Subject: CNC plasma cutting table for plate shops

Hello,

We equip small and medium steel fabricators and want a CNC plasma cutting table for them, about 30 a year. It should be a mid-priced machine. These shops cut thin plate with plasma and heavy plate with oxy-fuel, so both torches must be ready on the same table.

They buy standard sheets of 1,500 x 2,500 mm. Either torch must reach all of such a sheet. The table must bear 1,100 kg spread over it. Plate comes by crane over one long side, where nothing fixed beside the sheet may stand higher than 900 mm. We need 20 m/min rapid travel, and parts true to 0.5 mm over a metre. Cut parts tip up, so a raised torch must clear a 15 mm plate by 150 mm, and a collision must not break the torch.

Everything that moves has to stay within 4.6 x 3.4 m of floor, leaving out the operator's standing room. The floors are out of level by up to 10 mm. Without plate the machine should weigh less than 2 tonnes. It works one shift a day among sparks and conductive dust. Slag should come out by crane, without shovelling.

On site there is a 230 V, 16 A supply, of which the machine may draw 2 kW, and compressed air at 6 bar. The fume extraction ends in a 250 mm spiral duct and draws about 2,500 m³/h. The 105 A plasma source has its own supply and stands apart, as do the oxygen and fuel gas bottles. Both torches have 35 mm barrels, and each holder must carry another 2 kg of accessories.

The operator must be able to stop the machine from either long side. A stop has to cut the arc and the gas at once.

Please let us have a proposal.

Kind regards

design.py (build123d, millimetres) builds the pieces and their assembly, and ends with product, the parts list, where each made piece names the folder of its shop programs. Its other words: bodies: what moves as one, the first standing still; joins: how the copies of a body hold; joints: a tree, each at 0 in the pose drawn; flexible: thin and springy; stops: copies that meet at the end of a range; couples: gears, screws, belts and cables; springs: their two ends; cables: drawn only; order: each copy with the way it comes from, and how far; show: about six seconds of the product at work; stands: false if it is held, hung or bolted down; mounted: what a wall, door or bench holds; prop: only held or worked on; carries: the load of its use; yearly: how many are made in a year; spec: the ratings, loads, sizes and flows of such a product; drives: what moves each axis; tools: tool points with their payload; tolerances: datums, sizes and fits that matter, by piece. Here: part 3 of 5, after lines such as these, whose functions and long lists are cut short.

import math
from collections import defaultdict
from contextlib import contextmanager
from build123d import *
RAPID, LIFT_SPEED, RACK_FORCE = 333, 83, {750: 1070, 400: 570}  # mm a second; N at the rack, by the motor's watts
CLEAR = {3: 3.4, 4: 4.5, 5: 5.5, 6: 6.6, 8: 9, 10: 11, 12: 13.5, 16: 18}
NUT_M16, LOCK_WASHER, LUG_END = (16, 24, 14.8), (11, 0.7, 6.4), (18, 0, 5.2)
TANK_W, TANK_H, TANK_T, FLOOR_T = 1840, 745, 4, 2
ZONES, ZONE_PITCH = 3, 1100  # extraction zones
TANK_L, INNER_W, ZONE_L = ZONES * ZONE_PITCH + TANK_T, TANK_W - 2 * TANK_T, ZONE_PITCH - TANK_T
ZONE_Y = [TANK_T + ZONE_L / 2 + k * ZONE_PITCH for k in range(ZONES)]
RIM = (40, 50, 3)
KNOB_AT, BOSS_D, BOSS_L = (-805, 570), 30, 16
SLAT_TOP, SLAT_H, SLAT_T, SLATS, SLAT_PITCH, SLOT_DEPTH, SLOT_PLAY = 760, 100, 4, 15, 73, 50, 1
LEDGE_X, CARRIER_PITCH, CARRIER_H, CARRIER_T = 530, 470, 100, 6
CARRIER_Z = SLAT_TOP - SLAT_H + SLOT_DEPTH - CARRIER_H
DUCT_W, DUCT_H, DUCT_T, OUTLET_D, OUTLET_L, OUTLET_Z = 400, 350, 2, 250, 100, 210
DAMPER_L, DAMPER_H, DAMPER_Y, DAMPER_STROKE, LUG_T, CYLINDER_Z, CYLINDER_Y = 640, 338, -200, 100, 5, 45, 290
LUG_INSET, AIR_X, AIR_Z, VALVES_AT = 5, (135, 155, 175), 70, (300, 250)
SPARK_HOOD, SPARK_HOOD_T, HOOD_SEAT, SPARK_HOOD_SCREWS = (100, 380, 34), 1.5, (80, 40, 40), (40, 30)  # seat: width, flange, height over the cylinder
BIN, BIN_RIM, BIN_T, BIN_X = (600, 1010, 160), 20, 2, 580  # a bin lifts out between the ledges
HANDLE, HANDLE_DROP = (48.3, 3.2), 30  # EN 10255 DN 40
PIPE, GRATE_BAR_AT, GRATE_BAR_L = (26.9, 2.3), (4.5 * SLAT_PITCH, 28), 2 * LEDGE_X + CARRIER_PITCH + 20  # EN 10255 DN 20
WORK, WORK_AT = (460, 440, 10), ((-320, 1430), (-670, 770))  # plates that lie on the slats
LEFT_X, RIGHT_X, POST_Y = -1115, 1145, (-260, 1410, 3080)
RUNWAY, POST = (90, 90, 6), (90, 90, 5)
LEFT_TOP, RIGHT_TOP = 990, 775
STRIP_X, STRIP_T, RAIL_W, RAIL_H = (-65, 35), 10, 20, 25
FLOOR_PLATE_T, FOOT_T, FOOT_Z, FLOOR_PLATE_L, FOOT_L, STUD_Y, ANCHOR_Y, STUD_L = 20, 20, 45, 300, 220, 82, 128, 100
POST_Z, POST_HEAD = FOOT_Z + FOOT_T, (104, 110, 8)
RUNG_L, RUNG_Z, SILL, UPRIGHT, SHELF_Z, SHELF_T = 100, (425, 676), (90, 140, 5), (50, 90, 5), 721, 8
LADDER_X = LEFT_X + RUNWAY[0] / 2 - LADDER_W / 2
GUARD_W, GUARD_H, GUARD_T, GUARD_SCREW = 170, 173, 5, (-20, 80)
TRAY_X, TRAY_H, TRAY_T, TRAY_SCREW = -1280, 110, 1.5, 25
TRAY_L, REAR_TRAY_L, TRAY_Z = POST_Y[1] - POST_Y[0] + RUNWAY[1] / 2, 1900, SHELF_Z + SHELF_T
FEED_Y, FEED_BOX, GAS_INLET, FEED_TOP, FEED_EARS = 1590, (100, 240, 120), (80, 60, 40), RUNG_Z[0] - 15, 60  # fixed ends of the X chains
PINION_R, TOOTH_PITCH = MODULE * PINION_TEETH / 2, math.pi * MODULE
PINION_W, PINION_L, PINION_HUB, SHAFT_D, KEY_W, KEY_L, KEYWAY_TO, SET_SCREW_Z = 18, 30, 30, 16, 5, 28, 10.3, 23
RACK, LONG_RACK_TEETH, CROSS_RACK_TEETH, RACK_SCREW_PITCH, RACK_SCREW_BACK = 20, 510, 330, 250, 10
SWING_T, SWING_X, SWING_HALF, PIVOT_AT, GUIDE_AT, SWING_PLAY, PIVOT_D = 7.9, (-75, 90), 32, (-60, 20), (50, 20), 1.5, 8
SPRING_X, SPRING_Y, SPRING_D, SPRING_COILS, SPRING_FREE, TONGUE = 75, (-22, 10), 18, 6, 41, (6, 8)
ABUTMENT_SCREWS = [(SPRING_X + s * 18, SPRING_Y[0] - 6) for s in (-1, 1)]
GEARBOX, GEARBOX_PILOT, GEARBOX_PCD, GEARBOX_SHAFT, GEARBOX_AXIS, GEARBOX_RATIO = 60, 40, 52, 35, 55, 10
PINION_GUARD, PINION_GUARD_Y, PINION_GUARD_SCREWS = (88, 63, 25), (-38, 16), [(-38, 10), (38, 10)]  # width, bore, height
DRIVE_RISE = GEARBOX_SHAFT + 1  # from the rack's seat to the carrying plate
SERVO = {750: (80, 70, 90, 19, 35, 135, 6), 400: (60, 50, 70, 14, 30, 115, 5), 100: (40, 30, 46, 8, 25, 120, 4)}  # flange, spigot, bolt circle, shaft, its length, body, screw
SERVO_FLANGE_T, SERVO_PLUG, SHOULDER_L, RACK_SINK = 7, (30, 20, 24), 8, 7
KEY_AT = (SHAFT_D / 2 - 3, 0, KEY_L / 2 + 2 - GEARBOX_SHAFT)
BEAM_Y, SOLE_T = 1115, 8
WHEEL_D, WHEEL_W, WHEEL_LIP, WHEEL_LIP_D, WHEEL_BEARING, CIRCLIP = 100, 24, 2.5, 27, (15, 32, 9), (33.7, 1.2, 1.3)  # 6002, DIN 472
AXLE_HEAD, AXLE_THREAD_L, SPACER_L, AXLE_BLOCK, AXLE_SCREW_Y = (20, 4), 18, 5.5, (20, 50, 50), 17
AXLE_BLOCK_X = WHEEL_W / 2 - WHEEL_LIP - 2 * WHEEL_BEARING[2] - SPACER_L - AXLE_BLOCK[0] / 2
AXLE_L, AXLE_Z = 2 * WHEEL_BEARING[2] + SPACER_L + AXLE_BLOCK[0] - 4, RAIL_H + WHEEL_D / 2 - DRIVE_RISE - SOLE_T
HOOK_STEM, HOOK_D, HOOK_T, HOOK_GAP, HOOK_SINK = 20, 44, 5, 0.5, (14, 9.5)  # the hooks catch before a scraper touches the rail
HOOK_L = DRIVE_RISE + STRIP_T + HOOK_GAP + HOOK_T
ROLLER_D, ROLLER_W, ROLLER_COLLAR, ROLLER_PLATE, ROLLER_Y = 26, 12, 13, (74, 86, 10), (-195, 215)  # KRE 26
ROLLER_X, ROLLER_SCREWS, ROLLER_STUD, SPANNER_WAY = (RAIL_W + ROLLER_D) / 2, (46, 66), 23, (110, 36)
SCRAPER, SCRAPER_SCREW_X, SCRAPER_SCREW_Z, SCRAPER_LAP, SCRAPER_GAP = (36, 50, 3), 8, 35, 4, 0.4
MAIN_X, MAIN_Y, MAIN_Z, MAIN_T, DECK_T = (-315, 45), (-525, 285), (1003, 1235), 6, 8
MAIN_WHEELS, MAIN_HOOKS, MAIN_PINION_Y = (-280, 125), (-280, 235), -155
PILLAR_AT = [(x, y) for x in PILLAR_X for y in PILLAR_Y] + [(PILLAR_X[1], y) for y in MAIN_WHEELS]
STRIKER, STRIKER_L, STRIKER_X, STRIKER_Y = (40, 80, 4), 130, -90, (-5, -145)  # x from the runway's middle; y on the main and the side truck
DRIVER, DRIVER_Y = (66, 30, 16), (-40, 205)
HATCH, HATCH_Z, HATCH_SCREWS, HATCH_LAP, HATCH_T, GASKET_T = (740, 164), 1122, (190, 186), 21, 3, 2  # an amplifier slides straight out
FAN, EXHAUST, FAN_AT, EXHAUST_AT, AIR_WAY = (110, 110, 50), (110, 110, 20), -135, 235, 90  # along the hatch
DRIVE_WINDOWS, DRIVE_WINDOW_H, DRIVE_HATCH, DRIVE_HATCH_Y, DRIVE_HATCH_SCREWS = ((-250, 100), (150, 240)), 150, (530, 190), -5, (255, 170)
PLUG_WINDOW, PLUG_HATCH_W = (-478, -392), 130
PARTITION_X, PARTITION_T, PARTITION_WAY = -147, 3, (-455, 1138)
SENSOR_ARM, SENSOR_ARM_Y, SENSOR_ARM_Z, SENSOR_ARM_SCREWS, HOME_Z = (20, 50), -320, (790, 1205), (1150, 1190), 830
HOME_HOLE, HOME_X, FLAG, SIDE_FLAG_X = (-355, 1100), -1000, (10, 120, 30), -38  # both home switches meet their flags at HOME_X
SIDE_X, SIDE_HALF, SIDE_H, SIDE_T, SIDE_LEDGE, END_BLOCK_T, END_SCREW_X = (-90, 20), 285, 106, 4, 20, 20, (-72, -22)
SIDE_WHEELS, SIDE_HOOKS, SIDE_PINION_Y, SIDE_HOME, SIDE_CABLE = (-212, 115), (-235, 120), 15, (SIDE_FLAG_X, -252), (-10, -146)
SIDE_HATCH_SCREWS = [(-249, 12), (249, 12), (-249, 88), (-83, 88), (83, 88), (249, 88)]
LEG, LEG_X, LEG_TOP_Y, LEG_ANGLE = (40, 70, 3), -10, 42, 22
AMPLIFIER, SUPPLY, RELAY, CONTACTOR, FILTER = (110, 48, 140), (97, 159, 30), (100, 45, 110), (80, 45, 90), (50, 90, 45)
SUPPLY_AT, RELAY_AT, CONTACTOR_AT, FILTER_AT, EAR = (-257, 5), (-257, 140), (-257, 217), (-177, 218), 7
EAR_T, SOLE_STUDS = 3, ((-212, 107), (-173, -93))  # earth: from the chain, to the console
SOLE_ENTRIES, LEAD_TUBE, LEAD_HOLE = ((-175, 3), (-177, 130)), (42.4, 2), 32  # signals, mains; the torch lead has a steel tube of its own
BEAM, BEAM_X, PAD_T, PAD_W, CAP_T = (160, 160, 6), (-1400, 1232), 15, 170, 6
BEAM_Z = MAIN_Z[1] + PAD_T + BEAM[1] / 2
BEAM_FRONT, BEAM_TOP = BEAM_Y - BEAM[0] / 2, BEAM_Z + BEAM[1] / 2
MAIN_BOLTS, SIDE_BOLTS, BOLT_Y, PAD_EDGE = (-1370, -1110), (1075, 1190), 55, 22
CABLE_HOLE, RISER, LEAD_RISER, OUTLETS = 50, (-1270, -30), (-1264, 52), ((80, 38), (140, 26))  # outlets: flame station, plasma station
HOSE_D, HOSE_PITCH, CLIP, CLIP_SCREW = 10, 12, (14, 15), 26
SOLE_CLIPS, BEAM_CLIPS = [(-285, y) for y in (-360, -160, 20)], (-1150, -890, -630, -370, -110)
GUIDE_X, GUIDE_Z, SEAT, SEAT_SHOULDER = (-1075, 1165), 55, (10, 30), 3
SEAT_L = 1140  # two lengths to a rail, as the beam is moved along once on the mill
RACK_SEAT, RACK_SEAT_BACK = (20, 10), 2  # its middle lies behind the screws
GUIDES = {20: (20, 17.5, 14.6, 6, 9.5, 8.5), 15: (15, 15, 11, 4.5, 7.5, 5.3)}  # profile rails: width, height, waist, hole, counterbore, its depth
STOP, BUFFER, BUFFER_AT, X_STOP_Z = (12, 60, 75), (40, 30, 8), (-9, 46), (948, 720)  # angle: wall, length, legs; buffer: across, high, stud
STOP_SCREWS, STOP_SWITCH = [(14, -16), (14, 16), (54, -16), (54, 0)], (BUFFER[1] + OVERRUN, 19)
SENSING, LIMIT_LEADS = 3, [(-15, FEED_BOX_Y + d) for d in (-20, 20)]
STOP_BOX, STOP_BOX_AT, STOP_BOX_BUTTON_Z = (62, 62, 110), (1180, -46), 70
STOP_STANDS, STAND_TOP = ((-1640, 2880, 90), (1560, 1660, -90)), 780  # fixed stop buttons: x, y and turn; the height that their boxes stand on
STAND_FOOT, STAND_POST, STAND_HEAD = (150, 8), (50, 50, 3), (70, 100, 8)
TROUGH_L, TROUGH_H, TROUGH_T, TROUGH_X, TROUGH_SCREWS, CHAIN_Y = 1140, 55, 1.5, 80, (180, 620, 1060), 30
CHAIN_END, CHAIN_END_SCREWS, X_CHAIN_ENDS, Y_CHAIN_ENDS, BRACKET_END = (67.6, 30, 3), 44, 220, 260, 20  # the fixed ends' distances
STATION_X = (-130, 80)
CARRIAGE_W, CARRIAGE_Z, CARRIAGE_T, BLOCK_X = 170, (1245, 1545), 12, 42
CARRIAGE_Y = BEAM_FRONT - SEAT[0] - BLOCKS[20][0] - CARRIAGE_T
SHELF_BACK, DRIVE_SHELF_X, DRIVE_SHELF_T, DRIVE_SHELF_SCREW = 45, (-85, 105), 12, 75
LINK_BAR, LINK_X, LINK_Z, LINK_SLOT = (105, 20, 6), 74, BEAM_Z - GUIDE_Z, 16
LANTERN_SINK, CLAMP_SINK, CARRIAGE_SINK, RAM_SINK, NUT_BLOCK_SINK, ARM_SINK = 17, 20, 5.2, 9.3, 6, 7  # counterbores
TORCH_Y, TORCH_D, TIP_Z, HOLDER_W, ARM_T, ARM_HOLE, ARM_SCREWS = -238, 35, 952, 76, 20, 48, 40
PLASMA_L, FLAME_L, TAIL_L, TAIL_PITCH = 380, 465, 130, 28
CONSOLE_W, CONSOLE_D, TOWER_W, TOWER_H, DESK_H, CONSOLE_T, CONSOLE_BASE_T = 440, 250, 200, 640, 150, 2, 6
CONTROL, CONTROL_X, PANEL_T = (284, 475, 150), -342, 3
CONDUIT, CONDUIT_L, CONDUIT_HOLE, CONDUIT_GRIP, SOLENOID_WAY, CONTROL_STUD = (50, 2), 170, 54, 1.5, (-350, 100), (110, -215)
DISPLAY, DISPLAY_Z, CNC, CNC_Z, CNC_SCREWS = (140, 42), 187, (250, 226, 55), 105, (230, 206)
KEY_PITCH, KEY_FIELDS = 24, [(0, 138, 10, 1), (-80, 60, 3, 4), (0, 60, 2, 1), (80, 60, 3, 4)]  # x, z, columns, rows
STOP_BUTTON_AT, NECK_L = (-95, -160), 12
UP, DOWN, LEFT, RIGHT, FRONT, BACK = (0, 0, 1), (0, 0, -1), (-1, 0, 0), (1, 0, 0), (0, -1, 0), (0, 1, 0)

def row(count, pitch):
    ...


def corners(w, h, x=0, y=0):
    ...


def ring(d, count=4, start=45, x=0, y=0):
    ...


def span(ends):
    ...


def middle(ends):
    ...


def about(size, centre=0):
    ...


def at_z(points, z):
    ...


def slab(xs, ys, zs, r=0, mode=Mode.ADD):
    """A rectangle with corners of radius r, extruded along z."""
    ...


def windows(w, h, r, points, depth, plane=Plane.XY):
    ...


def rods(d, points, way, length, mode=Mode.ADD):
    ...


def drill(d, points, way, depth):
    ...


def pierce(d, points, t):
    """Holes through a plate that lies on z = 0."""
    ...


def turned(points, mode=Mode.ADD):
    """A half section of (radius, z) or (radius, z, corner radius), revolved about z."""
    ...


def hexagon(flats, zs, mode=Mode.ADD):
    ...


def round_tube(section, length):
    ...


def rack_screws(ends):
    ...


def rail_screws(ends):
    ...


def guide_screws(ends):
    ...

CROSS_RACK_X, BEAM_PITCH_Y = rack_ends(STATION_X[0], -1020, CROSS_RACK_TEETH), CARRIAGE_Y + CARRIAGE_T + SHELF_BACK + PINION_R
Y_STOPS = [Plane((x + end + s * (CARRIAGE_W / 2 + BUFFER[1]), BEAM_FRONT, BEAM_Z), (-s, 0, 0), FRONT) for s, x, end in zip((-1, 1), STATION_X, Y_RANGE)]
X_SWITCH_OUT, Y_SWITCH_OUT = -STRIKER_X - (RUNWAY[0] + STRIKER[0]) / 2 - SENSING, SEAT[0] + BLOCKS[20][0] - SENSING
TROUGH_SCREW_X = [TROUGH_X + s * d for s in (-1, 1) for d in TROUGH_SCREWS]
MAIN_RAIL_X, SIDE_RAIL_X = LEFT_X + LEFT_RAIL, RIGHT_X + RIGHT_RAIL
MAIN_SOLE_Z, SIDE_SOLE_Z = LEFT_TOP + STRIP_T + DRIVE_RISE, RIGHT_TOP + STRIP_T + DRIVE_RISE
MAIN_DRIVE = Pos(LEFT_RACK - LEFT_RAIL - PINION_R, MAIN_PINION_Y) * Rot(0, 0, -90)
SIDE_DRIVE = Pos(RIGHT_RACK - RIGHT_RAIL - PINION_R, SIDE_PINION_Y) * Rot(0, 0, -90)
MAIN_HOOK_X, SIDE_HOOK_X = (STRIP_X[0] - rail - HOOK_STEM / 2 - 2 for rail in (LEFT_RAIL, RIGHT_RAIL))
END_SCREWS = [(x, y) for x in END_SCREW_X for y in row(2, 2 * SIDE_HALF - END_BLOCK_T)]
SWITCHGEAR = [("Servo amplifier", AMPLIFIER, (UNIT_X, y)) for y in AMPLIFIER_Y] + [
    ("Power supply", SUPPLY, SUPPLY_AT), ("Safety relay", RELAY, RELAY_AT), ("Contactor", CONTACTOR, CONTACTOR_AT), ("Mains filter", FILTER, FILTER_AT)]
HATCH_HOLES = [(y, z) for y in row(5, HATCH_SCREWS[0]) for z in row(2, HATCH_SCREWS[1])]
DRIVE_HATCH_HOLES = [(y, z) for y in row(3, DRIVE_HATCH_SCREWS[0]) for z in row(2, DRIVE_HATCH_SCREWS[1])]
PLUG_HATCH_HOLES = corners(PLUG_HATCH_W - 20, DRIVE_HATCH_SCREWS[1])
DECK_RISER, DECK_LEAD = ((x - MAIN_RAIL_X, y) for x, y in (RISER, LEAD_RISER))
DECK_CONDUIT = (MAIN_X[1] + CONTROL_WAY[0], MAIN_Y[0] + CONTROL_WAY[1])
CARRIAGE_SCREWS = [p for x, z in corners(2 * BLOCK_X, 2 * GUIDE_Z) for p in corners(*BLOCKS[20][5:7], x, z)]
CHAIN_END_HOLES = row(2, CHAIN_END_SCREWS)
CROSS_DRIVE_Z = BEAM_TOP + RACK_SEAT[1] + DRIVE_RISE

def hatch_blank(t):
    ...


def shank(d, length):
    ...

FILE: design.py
def make_hose_clip():
    """Three hoses run through it along y."""
    l, h = CLIP
    with BuildPart() as clip:
        slab((-HOSE_PITCH - 8, CLIP_SCREW + 6), about(l), (0, h), 2)
        drill(HOSE_D, [(x, -l / 2, h / 2) for x in row(3, HOSE_PITCH)], BACK, l)
        pierce(CLEAR[4], [(CLIP_SCREW, 0)], h)
    return clip.part


def make_hatch_gasket():
    with BuildPart() as gasket:
        hatch_blank(GASKET_T)
        windows(*HATCH, 12, [(0, 0)], GASKET_T)
    return gasket.part


def make_conduit():  # takes the control cables through the gas console; a grommet seals each end
    return round_tube(CONDUIT, CONDUIT_L)


def eared_case(size):
    w, l, h = size
    slab(about(w), about(l), (0, h), 2)
    slab(about(20), about(l + 4 * EAR - 2), (0, EAR_T), 3)
    pierce(CLEAR[4], [(0, y) for y in row(2, l + 2 * EAR)], EAR_T)


def make_unit(size, fins=0):
    """Switchgear in a case, with a row of terminals."""
    w, l, h = size
    with BuildPart() as unit:
        eared_case(size)
        drill(4, [(w / 2 - 6, y, h) for y in row(int(l // 10), 8)[:6]], DOWN, 4)
        if fins:
            windows(24, 4, 0, [(-w / 2, y) for y in row(fins, 8)], h, Plane.XY.offset(6))
    return unit.part


def make_louvred_case(size):  # the mat and the fan inside aren't drawn
    with BuildPart() as case:
        eared_case(size)
        windows(AIR_WAY, AIR_WAY, 4, [(0, 0)], size[2] - 3)
        windows(AIR_WAY - 8, 6, 2, [(0, y) for y in row(8, 11)], size[2])
    return case.part


def make_connector_box(size, columns, rows):
    """Its back is z = 0; its sockets look down."""
    w, h, d = size
    with BuildPart() as box:
        slab(about(w), (-h - 15, -15), (0, d), 6)
        slab(about(FEED_EARS + 16), (-20, 12), (0, EAR_T), 4)
        pierce(CLEAR[5], [(x, 0) for x in row(2, FEED_EARS)], EAR_T)
        rods(24, [(x, -h - 15, d / 2 + z) for x in row(columns, 32) for z in row(rows, 50)], FRONT, 22)
    return box.part


def make_cylinder_barrel():
    """Its shoulder is z = 0; the rod comes out along +z."""
    with BuildPart() as barrel:
        turned([(0, -160), (19, -160, 3), (19, 0), (15, 0), (15, 22), (0, 22)])
        drill(32.1, [(0, 0, -20)], DOWN, DAMPER_STROKE + 15)
        drill(12.1, [(0, 0, 22)], DOWN, 45)
    return barrel.part


def make_cylinder_rod():
    """Its shoulder is z = 0."""
    length = CYLINDER_Y - DAMPER_Y - DAMPER_L / 2 + LUG_INSET + 20
    with BuildPart() as rod:
        rods(10, [(0, 0, 0)], UP, 20)
        rods(12, [(0, 0, 0)], DOWN, length)
        hexagon(17, (-5, 0))
        rods(32, [(0, 0, -length)], DOWN, 15)
    return rod.part


def make_star_knob():
    with BuildPart() as knob:
        turned([(0, 0), (14, 0), (14, 20), (40, 26), (40, 42, 5), (0, 42)])
        pierce(30, ring(88, 5, 90), 42)
        shank(10, 20)
    return knob.part


def make_panel_head(d, h, stem, neck):
    """A knob, gauge or button: its collar stands on z = 0 and its threaded neck goes through the panel."""
    with BuildPart() as head:
        rods(neck, [(0, 0, 0)], DOWN, NECK_L)
        rods(neck + 7, [(0, 0, 0)], UP, 4)
        rods(min(neck, d) - 2, [(0, 0, 4)], UP, stem)
        turned([(0, 4 + stem), (d / 2, 4 + stem), (d / 2, h, (h - stem - 4) / 3), (0, h)])
    return head.part


def make_panel_body(size, neck, ports):
    """What a panel head screws into; its face is z = 0."""
    w, h, d = size
    with BuildPart() as body:
        slab(about(w), about(h), (-d, 0), 4)
        drill(neck, [(x, 0, 0) for x in ports], DOWN, NECK_L)
    return body.part


def make_stop_station():
    with BuildPart() as box:
        add(make_unit(STOP_BOX))
        drill(22, [(0, STOP_BOX[1] / 2, STOP_BOX_BUTTON_Z)], FRONT, NECK_L + 1)
    return box.part


def make_cnc_unit():
    """Its face lies behind the panel, on z = 0."""
    w, h, d = CNC
    with BuildPart() as unit:
        slab(about(w), about(h, CNC_Z), (-d, 0), 4)
        with BuildSketch():
            for x, z, columns, rows in KEY_FIELDS:
                with Locations((x, z)), GridLocations(KEY_PITCH, KEY_PITCH, columns, rows):
                    RectangleRounded(KEY_PITCH - 4, KEY_PITCH - 4, 2)
        extrude(amount=PANEL_T + 3)
        drill(4, at_z(corners(*CNC_SCREWS, 0, CNC_Z), 0), DOWN, 8)
    return unit.part


def make_cnc_display():
    with BuildPart() as display:
        slab(about(DISPLAY[0]), about(DISPLAY[1], DISPLAY_Z), (0, PANEL_T), 1)
    return display.part


def make_plasma_torch():
    """The shield's tip is z = 0."""
    r = TORCH_D / 2
    with BuildPart() as torch:
        turned([(4, 60), (11, 60), (11, 75), (r - 2, 75), (r, 80), (r, PLASMA_L - 50), (11, PLASMA_L), (0, PLASMA_L), (0, 70), (4, 70)])
    return torch.part


def make_electrode():
    with BuildPart() as electrode:
        turned([(0, 12), (3, 12, 1.5), (3, 32), (4, 32), (4, 70), (0, 70)])
    return electrode.part


def make_swirl_ring():
    with BuildPart() as swirl:
        turned([(4.05, 34), (9, 34), (9, 60), (4.05, 60)])
    return swirl.part


def make_nozzle():
    with BuildPart() as nozzle:
        turned([(0.8, 5), (2.5, 5), (7, 16), (7, 30), (9, 30), (9, 34), (5, 34), (5, 16), (0.8, 8)])
    return nozzle.part


def make_retaining_cap():
    with BuildPart() as cap:
        turned([(7.05, 22), (12, 22), (12, 32), (15, 32), (15, 75), (11, 75), (11, 58), (9.1, 58), (9.1, 30), (7.05, 30)])
    return cap.part


def make_shield():
    with BuildPart() as shield:
        turned([(2, 0), (5, 0), (14, 18), (14, 32), (12, 32), (12, 20), (3.5, 3), (2, 3)])
    return shield.part


def make_flame_torch():
    """The tip is z = 0; three valves and hose tails stand on its head."""
    r = TORCH_D / 2
    with BuildPart() as torch:
        turned([(0, 0), (4, 0), (8, 40), (13, 40), (13, 62), (r, 66), (r, FLAME_L), (0, FLAME_L)])
        slab(about(84), about(36), (FLAME_L, FLAME_L + 30), 6)
        tails = row(3, TAIL_PITCH)
        rods(15, [(x, 0, FLAME_L + 30) for x in tails], UP, TAIL_L - 30)
        rods(8, [(x, 0, FLAME_L + 75) for x in tails], FRONT, 24)
        rods(24, [(x, -24, FLAME_L + 75) for x in tails], FRONT, 10)
    return torch.part


# ---------------------------------------------------------------- places, joins and order of assembly

PLACES, BODIES, JOINS, STEPS = defaultdict(list), defaultdict(list, frame=[]), [], [[]]
JOINTS, COUPLES, STOPS, SPRINGS, DRIVES = [], [], [], [], []


def front(x, y, z):
    return Location(Plane((x, y, z), RIGHT, FRONT))


def rear(x, y, z):
    return Location(Plane((x, y, z), LEFT, BACK))


def right(x, y, z):
    return Location(Plane((x, y, z), BACK, RIGHT))


def left(x, y, z):
    return Location(Plane((x, y, z), FRONT, LEFT))


def under(x, y, z):
    return Location(Plane((x, y, z), RIGHT, DOWN))


def point(place, *local):
    return [round(v, 4) for v in (place * Pos(*local)).position]


def heading(place, way=UP):
    return [round(v, 6) for v in (place * Pos(*way)).position - place.position]


def put(piece, body, places):
    """Notes where copies of a piece stand, and gives their names."""
    places = places if isinstance(places, list) else [places]
    names = [f"{piece}-{len(PLACES[piece]) + k + 1}" for k in range(len(places))]
    PLACES[piece] += places
    BODIES[body] += names
    return names


def every(name):
    return [f"{name}-{k + 1}" for k in range(len(PLACES[name]))]


def step(names, way, travel):
    """They come from one way, or along a path: a list of moves from their place outward."""
    STEPS[-1].append({"put": names, "path": travel} if isinstance(travel, list) else {"put": names, "from": list(way), "travel": travel})
    return names


def fit(piece, body, places, way=UP, travel=100):
    return step(put(piece, body, places), way, travel)


def screw(piece, body, places, travel=40):
    """Parts that go in along their own axis."""
    return fit(piece, body, places, heading(places[0] if isinstance(places, list) else places), travel)


def join(these, those, how="weld"):
    """Joins copies pair by pair, or many to one."""
    count = max(len(these), len(those))
    JOINS.extend([these[k % len(these)], those[k % len(those)], how] for k in range(count))


@contextmanager
def aside(name, way=UP, travel=500):
    """What is built on the bench first and then put on as one."""
    STEPS.append([])
    yield
    steps = STEPS.pop()
    STEPS[-1].append({"group": name, "steps": steps})
    step(["@" + name], way, travel)


def hinge(name, on, place, way=UP, **more):
    JOINTS.append({"name": name, "type": "hinge", "on": on, "moves": name, "at": point(place, 0, 0, 0), "axis": heading(place, way), **more})


def slide(name, on, moves, at, way, limits, **more):
    JOINTS.append({"name": name, "type": "slide", "on": on, "moves": moves, "at": list(at), "axis": list(way), "range": list(limits), **more})


def couple(follows, drive, **how):
    COUPLES.append({"follows": follows, "drive": drive, **how})


def fit_tank():
    """All seams are MAG welds; the tank is painted after welding."""
    floors = [fit("Tank floor", "frame", Pos(0, ZONE_Y[0], 0))[0]]
    walls = fit("Tank front", "frame", front(0, TANK_T, 0), FRONT)
    join(fit("Knob boss", "frame", rear(KNOB_AT[0], TANK_T, KNOB_AT[1]), BACK), walls)
    for k in range(1, ZONES):
        walls = walls + fit("Bulkhead", "frame", front(0, TANK_T + k * ZONE_PITCH, 0), BACK)
        floors += fit("Tank floor", "frame", Pos(0, ZONE_Y[k], 0), BACK)
    walls = walls + fit("Tank back", "frame", front(0, TANK_L, 0), BACK)
    join(floors, walls[:-1])
    join(floors, walls[1:])
    join(fit("Outlet spigot", "frame", rear(0, TANK_L, OUTLET_Z), BACK), walls[-1:])
    sides = []
    for x, way in ((-TANK_W / 2, LEFT), (INNER_W / 2, RIGHT)):
        pair = fit("Tank earthed side", "frame", right(x, TANK_T, 0), way) + fit("Tank side", "frame", right(x, TANK_L / 2, 0), way)
        join(pair[:1], pair[1:] + walls[:2] + floors[:2])
        join(pair[1:], walls[2:] + floors[1:])
        sides.append(pair)
    z = TANK_H - RIM[1] / 2
    rims = fit("End rim", "frame", Pos(0, 0, z), FRONT) + fit("End rim", "frame", Pos(0, TANK_L, z) * Rot(0, 0, 180), BACK)
    join(rims, [walls[0], walls[-1]])
    for s, pair in zip((-1, 1), sides):
        join(fit("Side rim", "frame", Pos(s * TANK_W / 2, TANK_L / 2, z) * Rot(0, 0, s * 90), (s, 0, 0)), pair + rims)
    for k, y in enumerate(ZONE_Y):
        weld_zone(y, floors[k:k + 1], walls[k:k + 2])
    for name in ("tank left", "tank right", "work"):
        fit_lug("frame", LUGS[name], "Cap screw M6x16")
        screw("Nut M6", "frame", LUGS[name] * under(0, 0, -TANK_T), [heading(LUGS[name], (0, 0, -30)), (0, 0, 800)])
    for k, y in enumerate(ZONE_Y):
        fit_zone(k, y, floors[k:k + 1])
    screw("Grommet 14", "frame", [rear(x, TANK_L - TANK_T, AIR_Z) for x in AIR_X])
    screw("Star knob", "frame", front(KNOB_AT[0], 0, KNOB_AT[1]))
    fit_unit("Damper valves", CONTACTOR, "frame", rear(VALVES_AT[0], TANK_L, VALVES_AT[1]))
    for x, y in WORK_AT:
        plate = fit("Work plate", "frame", Pos(x, y, SLAT_TOP))
        join(plate, [f"Slat-{k + 1}" for k, p in enumerate(PLACES["Slat"]) if abs(p.position.Y - y) < WORK[1] / 2 - SLAT_T], "rests")


def weld_zone(y, floor, walls):
    for x in (-DUCT_W / 2 - DUCT_T, DUCT_W / 2):
        join(fit("Duct wall", "frame", right(x, y, FLOOR_T), UP, 800), floor + walls)
    join(fit("Cylinder bracket", "frame", Pos(0, y + CYLINDER_Y, FLOOR_T + CYLINDER_Z), UP, 800), floor)
    for x in row(2, 2 * LEDGE_X):
        join(fit("Ledge", "frame", [rear(x, y - ZONE_L / 2, CARRIER_Z), front(x, y + ZONE_L / 2, CARRIER_Z)], UP, 200), walls)


def fit_zone(k, y, floor):
    """The damper of the zone under the torches stands open, the others shut."""
    z, name, shut, out = FLOOR_T + CYLINDER_Z, f"damper {k + 1}", DAMPER_STROKE * (k > 0), (0, 0, 800)
    lug_y = y + DAMPER_Y + shut + DAMPER_L / 2 - LUG_INSET
    cylinder = put("Cylinder barrel", "frame", front(0, y + CYLINDER_Y, z)) + put("Cylinder rod", name, front(0, lug_y, z))
    step(cylinder, BACK, [(0, 97 if shut else 700, 0), out])
    screw("Cylinder nut", "frame", front(0, y + CYLINDER_Y - LUG_T, z), [(0, -250, 0), out])
    with aside(name, UP, [(0, -27, 0), out]):
        join(fit("Damper", name, Pos(0, y + DAMPER_Y + shut, FLOOR_T)), fit("Damper lug", name, front(0, lug_y, z), UP, 400))
    screw("Nut M10", name, front(0, lug_y - LUG_T, z), [(0, -30, 0), out])
    hood = under(0, y + CYLINDER_Y, z + HOOD_SEAT[2] + SPARK_HOOD_T)
    fit("Spark hood", "frame", hood, UP, 800)
    screw("Button screw M5x8", "frame", [hood * under(x, SPARK_HOOD_SCREWS[1], 0) for x in row(2, SPARK_HOOD_SCREWS[0])], 800)
    limits = (-shut, DAMPER_STROKE - shut)
    slide(name, "frame", name, (0, y + CYLINDER_Y, z), BACK, limits)
    STOPS.extend({"joint": name, "at": end, "between": cylinder[::-1]} for end in limits)
    DRIVES.append({"joint": name, "by": cylinder, "rated": 350, "peak": 410, "speed": 200})
    join(fit("Deflector", "frame", Pos(0, y, FLOOR_T + DUCT_H), UP, 500), every("Duct wall")[2 * k:][:2], "rests")
    for n, x in enumerate(row(2, 2 * BIN_X)):
        with aside(f"slag bin {2 * k + n + 1}", UP, 800):
            tub = fit("Slag bin", "frame", Pos(x, y, FLOOR_T))
            ends = screw("Bin end", "frame", front(x, y - BIN[1] / 2, FLOOR_T)) + screw("Bin end", "frame", rear(x, y + BIN[1] / 2, FLOOR_T))
            join(ends, tub)
            join(ends, fit("Bin handle", "frame", rear(x, y - BIN[1] / 2, FLOOR_T + BIN[2] - HANDLE_DROP)))
        join(tub, floor, "rests")
    with aside(f"grate {k + 1}", UP, 200):
        faces = zip((right, left, left, right), (x + d for x in row(2, 2 * LEDGE_X) for d in row(2, CARRIER_PITCH)))
        carriers = fit("Slat carrier", "frame", [face(x, y, CARRIER_Z) * Pos(0, 0, -CARRIER_T / 2) for face, x in faces], UP, 200)
        for d in row(2, 2 * GRATE_BAR_AT[0]):
            join(screw("Grate bar", "frame", right(-GRATE_BAR_L / 2, y + d, CARRIER_Z + GRATE_BAR_AT[1]), GRATE_BAR_L), carriers)
    slats = fit("Slat", "frame", [Pos(0, y + d, SLAT_TOP - SLAT_H) for d in row(SLATS, SLAT_PITCH)], UP, 150)
    for n, carrier in enumerate(carriers):
        join([carrier], every("Ledge")[4 * k + n // 2 * 2:][:2], "rests")
        join(slats, [carrier], "rests")


def fit_ladder(y):
    """A post of the left runway: two uprights with rungs, and the shelf for the cable tray."""
    foot = fit("Left foot", "frame", Pos(LADDER_X, y, FOOT_Z))
    inner_x = LEFT_X - RUNWAY[0] / 2
    post = fit("Left post", "frame", Pos(LEFT_X, y, POST_Z))
    rungs = fit("Post sill", "frame", right(inner_x - RUNG_L, y, POST_Z + SILL[1] / 2), LEFT)
    rungs = rungs + fit("Post rung", "frame", [right(inner_x - RUNG_L, y, z) for z in RUNG_Z], LEFT)
    upright = fit("Outer upright", "frame", Pos(inner_x - RUNG_L - UPRIGHT[0] / 2, y, POST_Z), LEFT)
    shelf = fit("Tray shelf", "frame", Pos(TRAY_X, y, SHELF_Z), LEFT, 200)
    for tube in (post, upright):
        join(tube, foot + rungs + shelf)
    if y == POST_Y[0]:
        join(fit("Tray guard", "frame", Pos(inner_x - GUARD_W, y, TRAY_Z), LEFT, 200), shelf + post)
        join(fit("Home flag", "frame", Pos(LEFT_X + (POST[0] + FLAG[0]) / 2, BEAM_Y + SENSOR_ARM_Y + HOME_X, HOME_Z), RIGHT), post)
    return post


def fit_post(y):
    foot = fit("Right foot", "frame", Pos(RIGHT_X, y, FOOT_Z))
    post = fit("Right post", "frame", Pos(RIGHT_X, y, POST_Z))
    head = fit("Post head", "frame", under(RIGHT_X, y, RIGHT_TOP - RUNWAY[1]))
    join(post, foot + head)
    return head

def fit_runway(side, x, top, ends, foot_x, foot, fit_one_post, rail_x, pitch_x, rack_y):
    fit(f"{side} floor plate", "frame", [Pos(foot_x, y, 0) for y in POST_Y])
    studs = [p for y in POST_Y for p in corners(2 * foot[2], 2 * STUD_Y, foot_x, y)]
    screw("Levelling stud", "frame", [Pos(*p, STUD_L) for p in studs])
    screw("Nut M16", "frame", [Pos(*p, FOOT_Z - NUT_M16[2]) for p in studs], 80)
    with aside(f"{side.lower()} runway", UP, 100):
        posts = [fit_one_post(y)[0] for y in POST_Y]
        beam = fit(f"{side} runway", "frame", Pos(x, 0, top))
        z = top - RUNWAY[1] / 2
        caps = fit("Runway cap", "frame", front(x, ends[0], z), FRONT) + fit("Runway cap", "frame", rear(x, ends[1], z), BACK)
        strip = fit(f"{side} seat strip", "frame", Pos(x, 0, top))
        join(beam, posts + caps + strip)
        if side == "Right":
            join(fit("Home flag", "frame", Pos(SIDE_RAIL_X + SIDE_FLAG_X, BEAM_Y + SIDE_HOME[1] + HOME_X, top + STRIP_T + FLAG[2] / 2)), strip)
    screw("Nut M16", "frame", [Pos(*p, POST_Z) for p in studs])
    rail = fit(f"{side} rail", "frame", Pos(x + rail_x, 0, top + STRIP_T))
    screw("Cap screw M8x25", "frame", [under(x + rail_x, y, top - RUNWAY[2]) for y in rail_screws(ends)], 120)
    fit_rack("Long rack", "frame", Pos(x + pitch_x, middle(rack_y), top + STRIP_T) * Rot(0, 0, -90), rack_y)
    return rail


def fit_rack(piece, body, place, ends):
    fit(piece, body, place)
    screw("Cap screw M6x20", body, [place * Pos(x, RACK_SCREW_BACK, RACK - RACK_SINK) for x in rack_screws(about(span(ends)))])


def fit_unit(piece, size, body, place):
    screw(piece, body, place, 100)
    screw("Cap screw M4x10", body, [place * Pos(0, y, EAR_T) for y in row(2, size[1] + 2 * EAR)])


def fit_stop_stand(x, y, turn):
    """A fixed stop button outside the bridge's path; it faces away from the table."""
    stand = Pos(x, y) * Rot(0, 0, turn)
    foot = fit("Stop stand foot", "frame", stand)
    post = fit("Stop stand post", "frame", stand * Pos(0, 0, STAND_FOOT[1]))
    head = fit("Stop stand head", "frame", stand * Pos(0, 0, STAND_TOP - STAND_HEAD[2]))
    join(post, foot + head)
    box = stand * Pos(0, 0, STAND_TOP)
    fit_unit("Emergency stop station", STOP_BOX, "frame", box)
    screw("Emergency stop button", "frame", box * rear(0, STOP_BOX[1] / 2, STOP_BOX_BUTTON_Z))


def fit_switch(body, place, nut_at, nut_way=UP):
    """It is screwed in from the side of its lock nut."""
    fit("Proximity switch", body, place, heading(place, nut_way), 60)
    screw("Switch nut", body, place * (Pos if nut_way == UP else under)(0, 0, nut_at), 50)


def fit_stop(body, plane, switch_out=0):
    """What meets the buffer passes across the switch's face first, so that no overrun can crush it."""
    place = Location(plane)
    screw("Stop block", body, place)
    screw("Cap screw M6x18", body, [place * Pos(*p, STOP[0]) for p in STOP_SCREWS], 80)
    if switch_out:
        fit_switch(body, place * under(*STOP_SWITCH, switch_out), switch_out - STOP[0], DOWN)
    return screw("Rubber buffer", body, place * right(0, *BUFFER_AT))[0]


def fit_chain_end(body, place, bolt):
    screw("Chain end", body, place)
    screw(bolt, body, [place * Pos(x, 0, CHAIN_END[2]) for x in CHAIN_END_HOLES])


def fit_clips(places):
    screw("Hose clip", "bridge", places)
    screw("Cap screw M4x20", "bridge", [place * Pos(CLIP_SCREW, 0, CLIP[1]) for place in places])


def fit_lug(body, place, bolt="Cap screw M6x10"):
    screw("Serrated lock washer", body, place)
    screw("Cable lug", body, place * Pos(0, 0, LOCK_WASHER[1]))
    screw(bolt, body, place * Pos(0, 0, LOCK_WASHER[1] + 2))


def fit_drive(name, body, axis, sense, place, watts, coil, rack, plug_turn=0):
    """Servo, right-angle planetary gearbox and pinion on a pivot plate; a spring holds the pinion in the rack."""
    swing, wheel, rotor = f"{name} swing", f"{name} pinion", f"{name} rotor"
    flange, _, pcd, _, _, length, m = SERVO[watts]
    below = place * Pos(0, 0, -SWING_T)
    plate = fit("Pivot plate", swing, below, DOWN, 30)
    screw("Shoulder screw", body, [place * under(*p, -SHOULDER_L) for p in (PIVOT_AT, GUIDE_AT)], 25)
    away = heading(place, FRONT)
    spring = fit(coil, body, below * rear(SPRING_X, SPRING_Y[0], SWING_T / 2), away, 4)
    fit("Spring abutment", body, place * Pos(SPRING_X, SPRING_Y[0], -SHOULDER_L), away, 15)
    screw("Cap screw M5x16", body, [place * under(*p, -SHOULDER_L) for p in ABUTMENT_SCREWS], 25)
    housing, _, hub = step(put(f"Gearbox housing {flange}", swing, place) + put(f"Gearbox output {flange}", wheel, place)
                           + put(f"Gearbox input {flange}", rotor, place), UP, 100)
    screw("Cap screw M5x16", swing, [below * under(*p, 0) for p in ring(GEARBOX_PCD)], 25)
    fit("Parallel key", wheel, place * Pos(*KEY_AT), heading(place, RIGHT), 6)
    pinion = fit("Pinion", wheel, place * Pos(0, 0, -GEARBOX_SHAFT), DOWN, 40)
    screw("Set screw", wheel, place * right(KEY_AT[0] + KEY_W + 6, 0, SET_SCREW_Z - GEARBOX_SHAFT), [heading(place, (15, 0, 0)), (0, 0, -60)])
    guard = below * Pos(0, 0, -PINION_GUARD[2])
    fit("Pinion guard", swing, guard, DOWN, 40)
    screw("Button screw M4x30", swing, [guard * under(*p, 0) for p in PINION_GUARD_SCREWS])
    face = place * right(GEARBOX_AXIS, 0, GEARBOX_AXIS) * Rot(0, 0, plug_turn)
    motor = step(put(f"Servo stator {watts} W", swing, face) + put(f"Servo rotor {watts} W", rotor, face), heading(face), 40)
    screw(f"Cap screw M{m}x16", swing, [face * Pos(*p, SERVO_FLANGE_T) for p in ring(pcd)], length + 15)
    join([hub], motor[1:], "clamp")
    lift = -round(math.degrees(SWING_PLAY / (GUIDE_AT[0] - PIVOT_AT[0])), 2)  # to the end of the plate's slot
    hinge(swing, body, below * Pos(*PIVOT_AT, SWING_T / 2), range=[lift, 0])
    STOPS.append({"joint": swing, "at": 0, "between": pinion + [rack]})
    SPRINGS.append({"copy": spring[0], "from": [body, point(below, SPRING_X, SPRING_Y[0], SWING_T / 2)], "to": [swing, point(below, SPRING_X, SPRING_Y[1], SWING_T / 2)]})
    hinge(wheel, swing, place)
    hinge(rotor, swing, face)
    couple(wheel, axis, ratio=sense * math.degrees(1 / PINION_R), between=pinion + [rack])
    couple(rotor, axis, ratio=sense * math.degrees(GEARBOX_RATIO / PINION_R), between=[hub, housing], unit=True)
    DRIVES.append({"joint": axis, "by": motor, "rated": RACK_FORCE[watts], "peak": 2.5 * RACK_FORCE[watts], "speed": RAPID})


def fit_running_gear(truck, rail, wheels):
    """truck: the underside of the sole, over the rail."""
    for y in wheels:
        name = f"wheel {len(PLACES['Wheel']) + 1}"
        fit("Axle block", "bridge", truck * right(AXLE_BLOCK_X - AXLE_BLOCK[0] / 2, y, SOLE_T + AXLE_Z))
        screw("Cap screw M6x20", "bridge", [truck * under(AXLE_BLOCK_X, y + d, 0) for d in row(2, 2 * AXLE_SCREW_Y)])
        hub, width = truck * left(WHEEL_W / 2, y, SOLE_T + AXLE_Z), WHEEL_BEARING[2]
        with aside(name, UP, 100):
            wheel = fit("Wheel", name, hub)
            for k in (0, 1):
                seat = hub * Pos(0, 0, WHEEL_LIP + k * width)
                rings = step(put("Wheel bearing outer ring", name, seat) + put("Wheel bearing inner ring", "bridge", seat), LEFT, 30)
                join(rings[:1], wheel, "press")
            join(screw("Circlip", name, hub * Pos(0, 0, WHEEL_LIP + 2 * width + 0.05)), wheel, "snap")
            screw("Axle spacer", "bridge", hub * Pos(0, 0, WHEEL_LIP + 2 * width))
        fit("Axle", "bridge", hub * Pos(0, 0, WHEEL_LIP), RIGHT, 80)
        screw("Lock nut M12", "bridge", hub * Pos(0, 0, WHEEL_LIP + 2 * width + SPACER_L + AXLE_BLOCK[0]), 22)
        hinge(name, "bridge", hub * Pos(0, 0, WHEEL_W / 2))
        couple(name, "X", between=wheel + rail, friction=True)


def fit_guards(scraper, truck, hook_x, hooks, ends):
    for y in hooks:
        fit("Anti-lift hook", "bridge", truck * Pos(hook_x, y, -HOOK_L), LEFT, [(-12, 0, 0), (0, 0, -40), (0, math.copysign(600, y), 0)])
    screw("Cap screw M8x50", "bridge", [truck * under(hook_x, y, HOOK_SINK[1] - HOOK_L) for y in hooks], 65)
    for y, way in zip(ends, (FRONT, BACK)):
        z = RAIL_H - DRIVE_RISE
        face = truck * (front if way == FRONT else rear)(0, y, z)
        screw(scraper, "bridge", face)
        screw("Button screw M5x8", "bridge", [face * Pos(x, SCRAPER_SCREW_Z, SCRAPER[2]) for x in row(2, 2 * SCRAPER_SCREW_X)])


def fit_main_truck(rail):
    plan = Pos(MAIN_RAIL_X, BEAM_Y)
    truck, datum = plan * Pos(0, 0, MAIN_SOLE_Z), plan * Pos(0, 0, MAIN_Z[0])
    with aside("main truck", UP, 300):
        sole = fit("Main sole", "bridge", truck)
        striker = fit("Striker", "bridge", under(LEFT_X + STRIKER_X, BEAM_Y + STRIKER_Y[0], MAIN_SOLE_Z), DOWN)
        drivers = [under(TRAY_X, BEAM_Y + y, MAIN_SOLE_Z) for y in DRIVER_Y]
        join(striker + fit("Chain driver", "bridge", drivers, DOWN), sole)
        for driver in drivers:
            fit_chain_end("bridge", driver * Pos(0, 0, DRIVER[2]), "Button screw M5x12")
        fit_clips([truck * under(*p, 0) for p in SOLE_CLIPS])
        screw("Cable entry", "bridge", [truck * Pos(*p) for p in SOLE_ENTRIES])
        screw("Grommet 32", "bridge", truck * Pos(*DECK_LEAD))
        fit_running_gear(truck, rail, MAIN_WHEELS)
        for y in ROLLER_Y:
            fit("Roller plate", "bridge", truck * Pos(0, y, -ROLLER_PLATE[2]), DOWN)
            screw("Cap screw M6x16", "bridge", [truck * Pos(*p, SOLE_T) for p in corners(*ROLLER_SCREWS, 0, y)])
            for s in (-1, 1):
                name, seat = f"roller {len(PLACES['Side roller']) + 1}", truck * Pos(s * ROLLER_X, y, -ROLLER_PLATE[2])
                roller = step(put("Side roller", name, seat * Pos(0, 0, -ROLLER_W - 0.6)) + put("Side roller stud", "bridge", seat), DOWN, 40)
                screw("Thin nut M10", "bridge", seat * Pos(0, 0, ROLLER_PLATE[2]))
                hinge(name, "bridge", seat * Pos(0, 0, -ROLLER_W / 2))
                couple(name, "X", between=roller[:1] + rail, friction=True)
        fit_drive("main", "bridge", "X", -1, truck * MAIN_DRIVE, 750, "Main mesh spring", "Long rack-1")
        for piece, size, at in SWITCHGEAR:
            fit_unit(piece, size, "bridge", truck * Pos(*at, SOLE_T))
        for name in ("under sole", "on sole"):
            fit_lug("bridge", LUGS[name])
        with aside("main housing", UP, 300):
            deck = fit("Main deck", "bridge", datum * Pos(0, 0, span(MAIN_Z) - DECK_T))
            join(fit("Main pad", "bridge", Pos(middle(MAIN_BOLTS), BEAM_Y, MAIN_Z[1])), deck)
            ends = fit("Main end", "bridge", [datum * front(0, y, 0) for y in (MAIN_Y[0] + MAIN_T, MAIN_Y[1])], DOWN)
            outer = fit("Main outer wall", "bridge", datum * right(MAIN_X[0], 0, 0), LEFT)
            inner = fit("Main inner wall", "bridge", datum * right(MAIN_X[1] - MAIN_T, 0, 0), RIGHT)
            pillars = fit("Truck pillar", "bridge", [truck * Pos(*p, SOLE_T) for p in PILLAR_AT], DOWN, 250)
            join(deck, ends)
            join(outer, deck + ends + pillars[:2])
            join(inner, deck + ends + pillars[2:])
            join(fit("Lead tube", "bridge", truck * Pos(*DECK_LEAD, SOLE_T), DOWN, 250), deck)
            join(fit("Partition", "bridge", truck * right(PARTITION_X, 0, SOLE_T), DOWN, 250), deck + ends)
            for piece, at in (("Cable entry", DECK_RISER), ("Deck grommet", DECK_CONDUIT), ("Grommet 32", DECK_LEAD)):
                screw(piece, "bridge", datum * under(*at, span(MAIN_Z)), 250)
            screw("Partition grommet", "bridge", plan * right(PARTITION_X, *PARTITION_WAY), [(20, 0, 0), (0, 0, -200)])
        screw("Cap screw M6x20", "bridge", [truck * under(*p, 0) for p in PILLAR_AT])
    seat = plan * left(MAIN_X[0], middle(MAIN_Y), HATCH_Z)
    hatch = seat * Pos(0, 0, GASKET_T)
    screw("Hatch gasket", "bridge", seat)
    screw("Service hatch", "bridge", hatch)
    screw("Button screw M5x10", "bridge", [hatch * Pos(*p, HATCH_T) for p in HATCH_HOLES])
    fit_unit("Filter fan", FAN, "bridge", hatch * Pos(FAN_AT, 0, HATCH_T))
    fit_unit("Exhaust filter", EXHAUST, "bridge", hatch * Pos(EXHAUST_AT, 0, HATCH_T))
    for piece, y, holes in (("Drive hatch", DRIVE_HATCH_Y, DRIVE_HATCH_HOLES), ("Plug hatch", middle(PLUG_WINDOW), PLUG_HATCH_HOLES)):
        hatch = plan * right(MAIN_X[1], y, HATCH_Z)
        screw(piece, "bridge", hatch)
        screw("Button screw M5x8", "bridge", [hatch * Pos(*p, CONSOLE_T) for p in holes])
    arm, t = plan * Pos(MAIN_X[1], SENSOR_ARM_Y), SENSOR_ARM[0]
    screw("Grommet 9", "bridge", plan * right(MAIN_X[1] - MAIN_T, *HOME_HOLE))
    with aside("sensor arm", RIGHT, 40):
        fit("Sensor arm", "bridge", arm * Pos(0, 0, SENSOR_ARM_Z[0]))
        reach = MAIN_RAIL_X + MAIN_X[1] - LEFT_X - POST[0] / 2 - FLAG[0] - SENSING
        fit_switch("bridge", arm * right(-reach, 0, HOME_Z), reach + t)
    screw("Cap screw M6x20", "bridge", [arm * right(t - ARM_SINK, 0, z) for z in SENSOR_ARM_SCREWS])
    fit_guards("Main scraper", truck, MAIN_HOOK_X, MAIN_HOOKS, MAIN_Y)
    return striker


def fit_side_truck(rail):
    truck = Pos(SIDE_RAIL_X, BEAM_Y, SIDE_SOLE_Z)
    with aside("side truck", UP, 300):
        sole = fit("Side sole", "bridge", truck)
        striker = fit("Striker", "bridge", under(RIGHT_X + STRIKER_X, BEAM_Y + STRIKER_Y[1], SIDE_SOLE_Z), DOWN)
        join(striker, sole)
        fit_drive("side", "bridge", "X", -1, truck * SIDE_DRIVE, 400, "Side mesh spring", "Long rack-2", -90)
        fit_running_gear(truck, rail, SIDE_WHEELS)
        nose = FLAG[2] + SENSING - DRIVE_RISE
        fit_switch("bridge", truck * Pos(*SIDE_HOME, nose), SOLE_T - nose)
        with aside("A-frame", UP, 200):
            shell = fit("Side shell", "bridge", truck * Pos(0, 0, SOLE_T))
            join(fit("Side end block", "bridge", [truck * front(0, y, SOLE_T) for y in (END_BLOCK_T - SIDE_HALF, SIDE_HALF)], DOWN, 120), shell)
            legs = fit("Frame leg", "bridge", [Pos(SIDE_RAIL_X + LEG_X, BEAM_Y + s * LEG_TOP_Y, MAIN_Z[1]) * Rot(0, 0, 90 - 90 * s) * Rot(LEG_ANGLE, 0, 0) for s in (-1, 1)])
            join(legs, shell)
            join(legs, fit("Side pad", "bridge", Pos(middle(SIDE_BOLTS), BEAM_Y, MAIN_Z[1])))
            screw("Shell grommet", "bridge", truck * under(*SIDE_CABLE, SOLE_T + SIDE_H), SIDE_H + 20)
        screw("Cap screw M6x20", "bridge", [truck * under(*p, 0) for p in END_SCREWS])
    fit_guards("Side scraper", truck, SIDE_HOOK_X, SIDE_HOOKS, about(2 * SIDE_HALF))
    hatch = truck * left(SIDE_X[0], 0, SOLE_T)
    screw("Side hatch", "bridge", hatch)
    screw("Button screw M4x6", "bridge", [hatch * Pos(*p, CONSOLE_T) for p in SIDE_HATCH_SCREWS])
    return striker


def fit_beam():
    floor = BEAM_Z - BEAM[1] / 2 + BEAM[2]
    with aside("beam"):
        beam = fit("Bridge beam", "bridge", Pos(0, BEAM_Y, BEAM_Z))
        for x, z in corners(SEAT_L, 2 * GUIDE_Z, middle(GUIDE_X), BEAM_Z):
            join(screw("Guide seat", "bridge", front(x, BEAM_FRONT, z)), beam)  # stitch welds
        join(fit("Rack seat", "bridge", Pos(middle(CROSS_RACK_X), BEAM_PITCH_Y + RACK_SCREW_BACK + RACK_SEAT_BACK, BEAM_TOP)), beam)
        join(screw("Beam cap", "bridge", left(BEAM_X[0], BEAM_Y, BEAM_Z)) + screw("Beam cap", "bridge", right(BEAM_X[1], BEAM_Y, BEAM_Z)), beam)
        screw("Grommet 50", "bridge", under(RISER[0], BEAM_Y + RISER[1], floor))
        screw("Grommet 50", "bridge", [Pos(x, BEAM_Y + y, BEAM_TOP - BEAM[2]) for x, y in OUTLETS])
        screw("Grommet 24", "bridge", [under(x, BEAM_Y + y, floor) for x, y in (LEAD_RISER, (SIDE_RAIL_X + LEG_X, -LEG_TOP_Y))])
        fit_clips([rear(x, BEAM_Y + BEAM[0] / 2, BEAM_Z) * Rot(0, 0, 90) for x in BEAM_CLIPS])
    screw("Cap screw M12x20", "bridge", [Pos(x, BEAM_Y + y, floor) for x in MAIN_BOLTS + SIDE_BOLTS for y in row(2, 2 * BOLT_Y)], 200)
    # With the bridge squared and all four wheels bearing, beam and pads are reamed together and dowelled
    for pad, bolts in (("Main pad-1", MAIN_BOLTS), ("Side pad-1", SIDE_BOLTS)):
        join(fit("Dowel", "bridge", [Pos(x, BEAM_Y, MAIN_Z[1] + 1) for x in bolts], UP, 200), [pad], "press")
    fit_rack("Cross rack", "bridge", Pos(middle(CROSS_RACK_X), BEAM_PITCH_Y, BEAM_TOP + RACK_SEAT[1]), CROSS_RACK_X)
    for z in row(2, 2 * GUIDE_Z):
        seat = front(0, BEAM_FRONT - SEAT[0], BEAM_Z + z)
        screw("Cross rail", "bridge", seat * Pos(middle(GUIDE_X), 0))
        screw("Cap screw M5x16", "bridge", [seat * Pos(x, 0, GUIDES[20][1] - GUIDES[20][5]) for x in guide_screws(GUIDE_X)])
        fit("Cross rail block", "carriage", [seat * Pos(x + d, 0) for x in STATION_X for d in row(2, 2 * BLOCK_X)], RIGHT, 1500)
    buffers = [fit_stop("bridge", plane, Y_SWITCH_OUT) for plane in Y_STOPS]
    for turn in (0, 180):
        fit("Chain trough", "bridge", Pos(TROUGH_X, BEAM_Y + CHAIN_Y, BEAM_TOP) * Rot(0, 0, turn))
    screw("Button screw M5x8", "bridge", [Pos(x, BEAM_Y + CHAIN_Y, BEAM_TOP + TROUGH_T) for x in TROUGH_SCREW_X])
    for x in row(2, Y_CHAIN_ENDS):
        fit_chain_end("bridge", Pos(TROUGH_X + x, BEAM_Y + CHAIN_Y, BEAM_TOP + TROUGH_T) * Rot(0, 0, 90), "Button screw M5x12")
    box = Pos(STOP_BOX_AT[0], BEAM_Y + STOP_BOX_AT[1], BEAM_TOP) * Rot(0, 0, 90)
    fit_unit("Emergency stop station", STOP_BOX, "bridge", box)
    screw("Emergency stop button", "bridge", box * rear(0, STOP_BOX[1] / 2, STOP_BOX_BUTTON_Z))
    return buffers


def fit_carriages():
    plates = []
    for x in STATION_X:
        face = front(x, CARRIAGE_Y + CARRIAGE_T, BEAM_Z)
        plates += screw("Carriage plate", "carriage", face)
        screw("Cap screw M5x12", "carriage", [face * Pos(*p, CARRIAGE_T - CARRIAGE_SINK) for p in CARRIAGE_SCREWS])
    screw("Link bar", "carriage", front(STATION_X[0] + LINK_X, CARRIAGE_Y, LINK_Z))
    screw("Cap screw M6x16", "carriage", [front(x - s * LINK_X, CARRIAGE_Y - LINK_BAR[2], LINK_Z) for s, x in zip((-1, 1), STATION_X)])
    shelf = Pos(STATION_X[0], BEAM_PITCH_Y - PINION_R, CROSS_DRIVE_Z)
    with aside("cross drive", UP, 200):
        fit("Drive shelf", "carriage", shelf)
        fit_drive("cross", "carriage", "Y", 1, shelf, 400, "Mesh spring", "Cross rack-1")
    screw("Cap screw M6x20", "carriage", [shelf * front(x, -SHELF_BACK - CARRIAGE_T, DRIVE_SHELF_T / 2) for x in row(2, 2 * DRIVE_SHELF_SCREW)])
    return plates
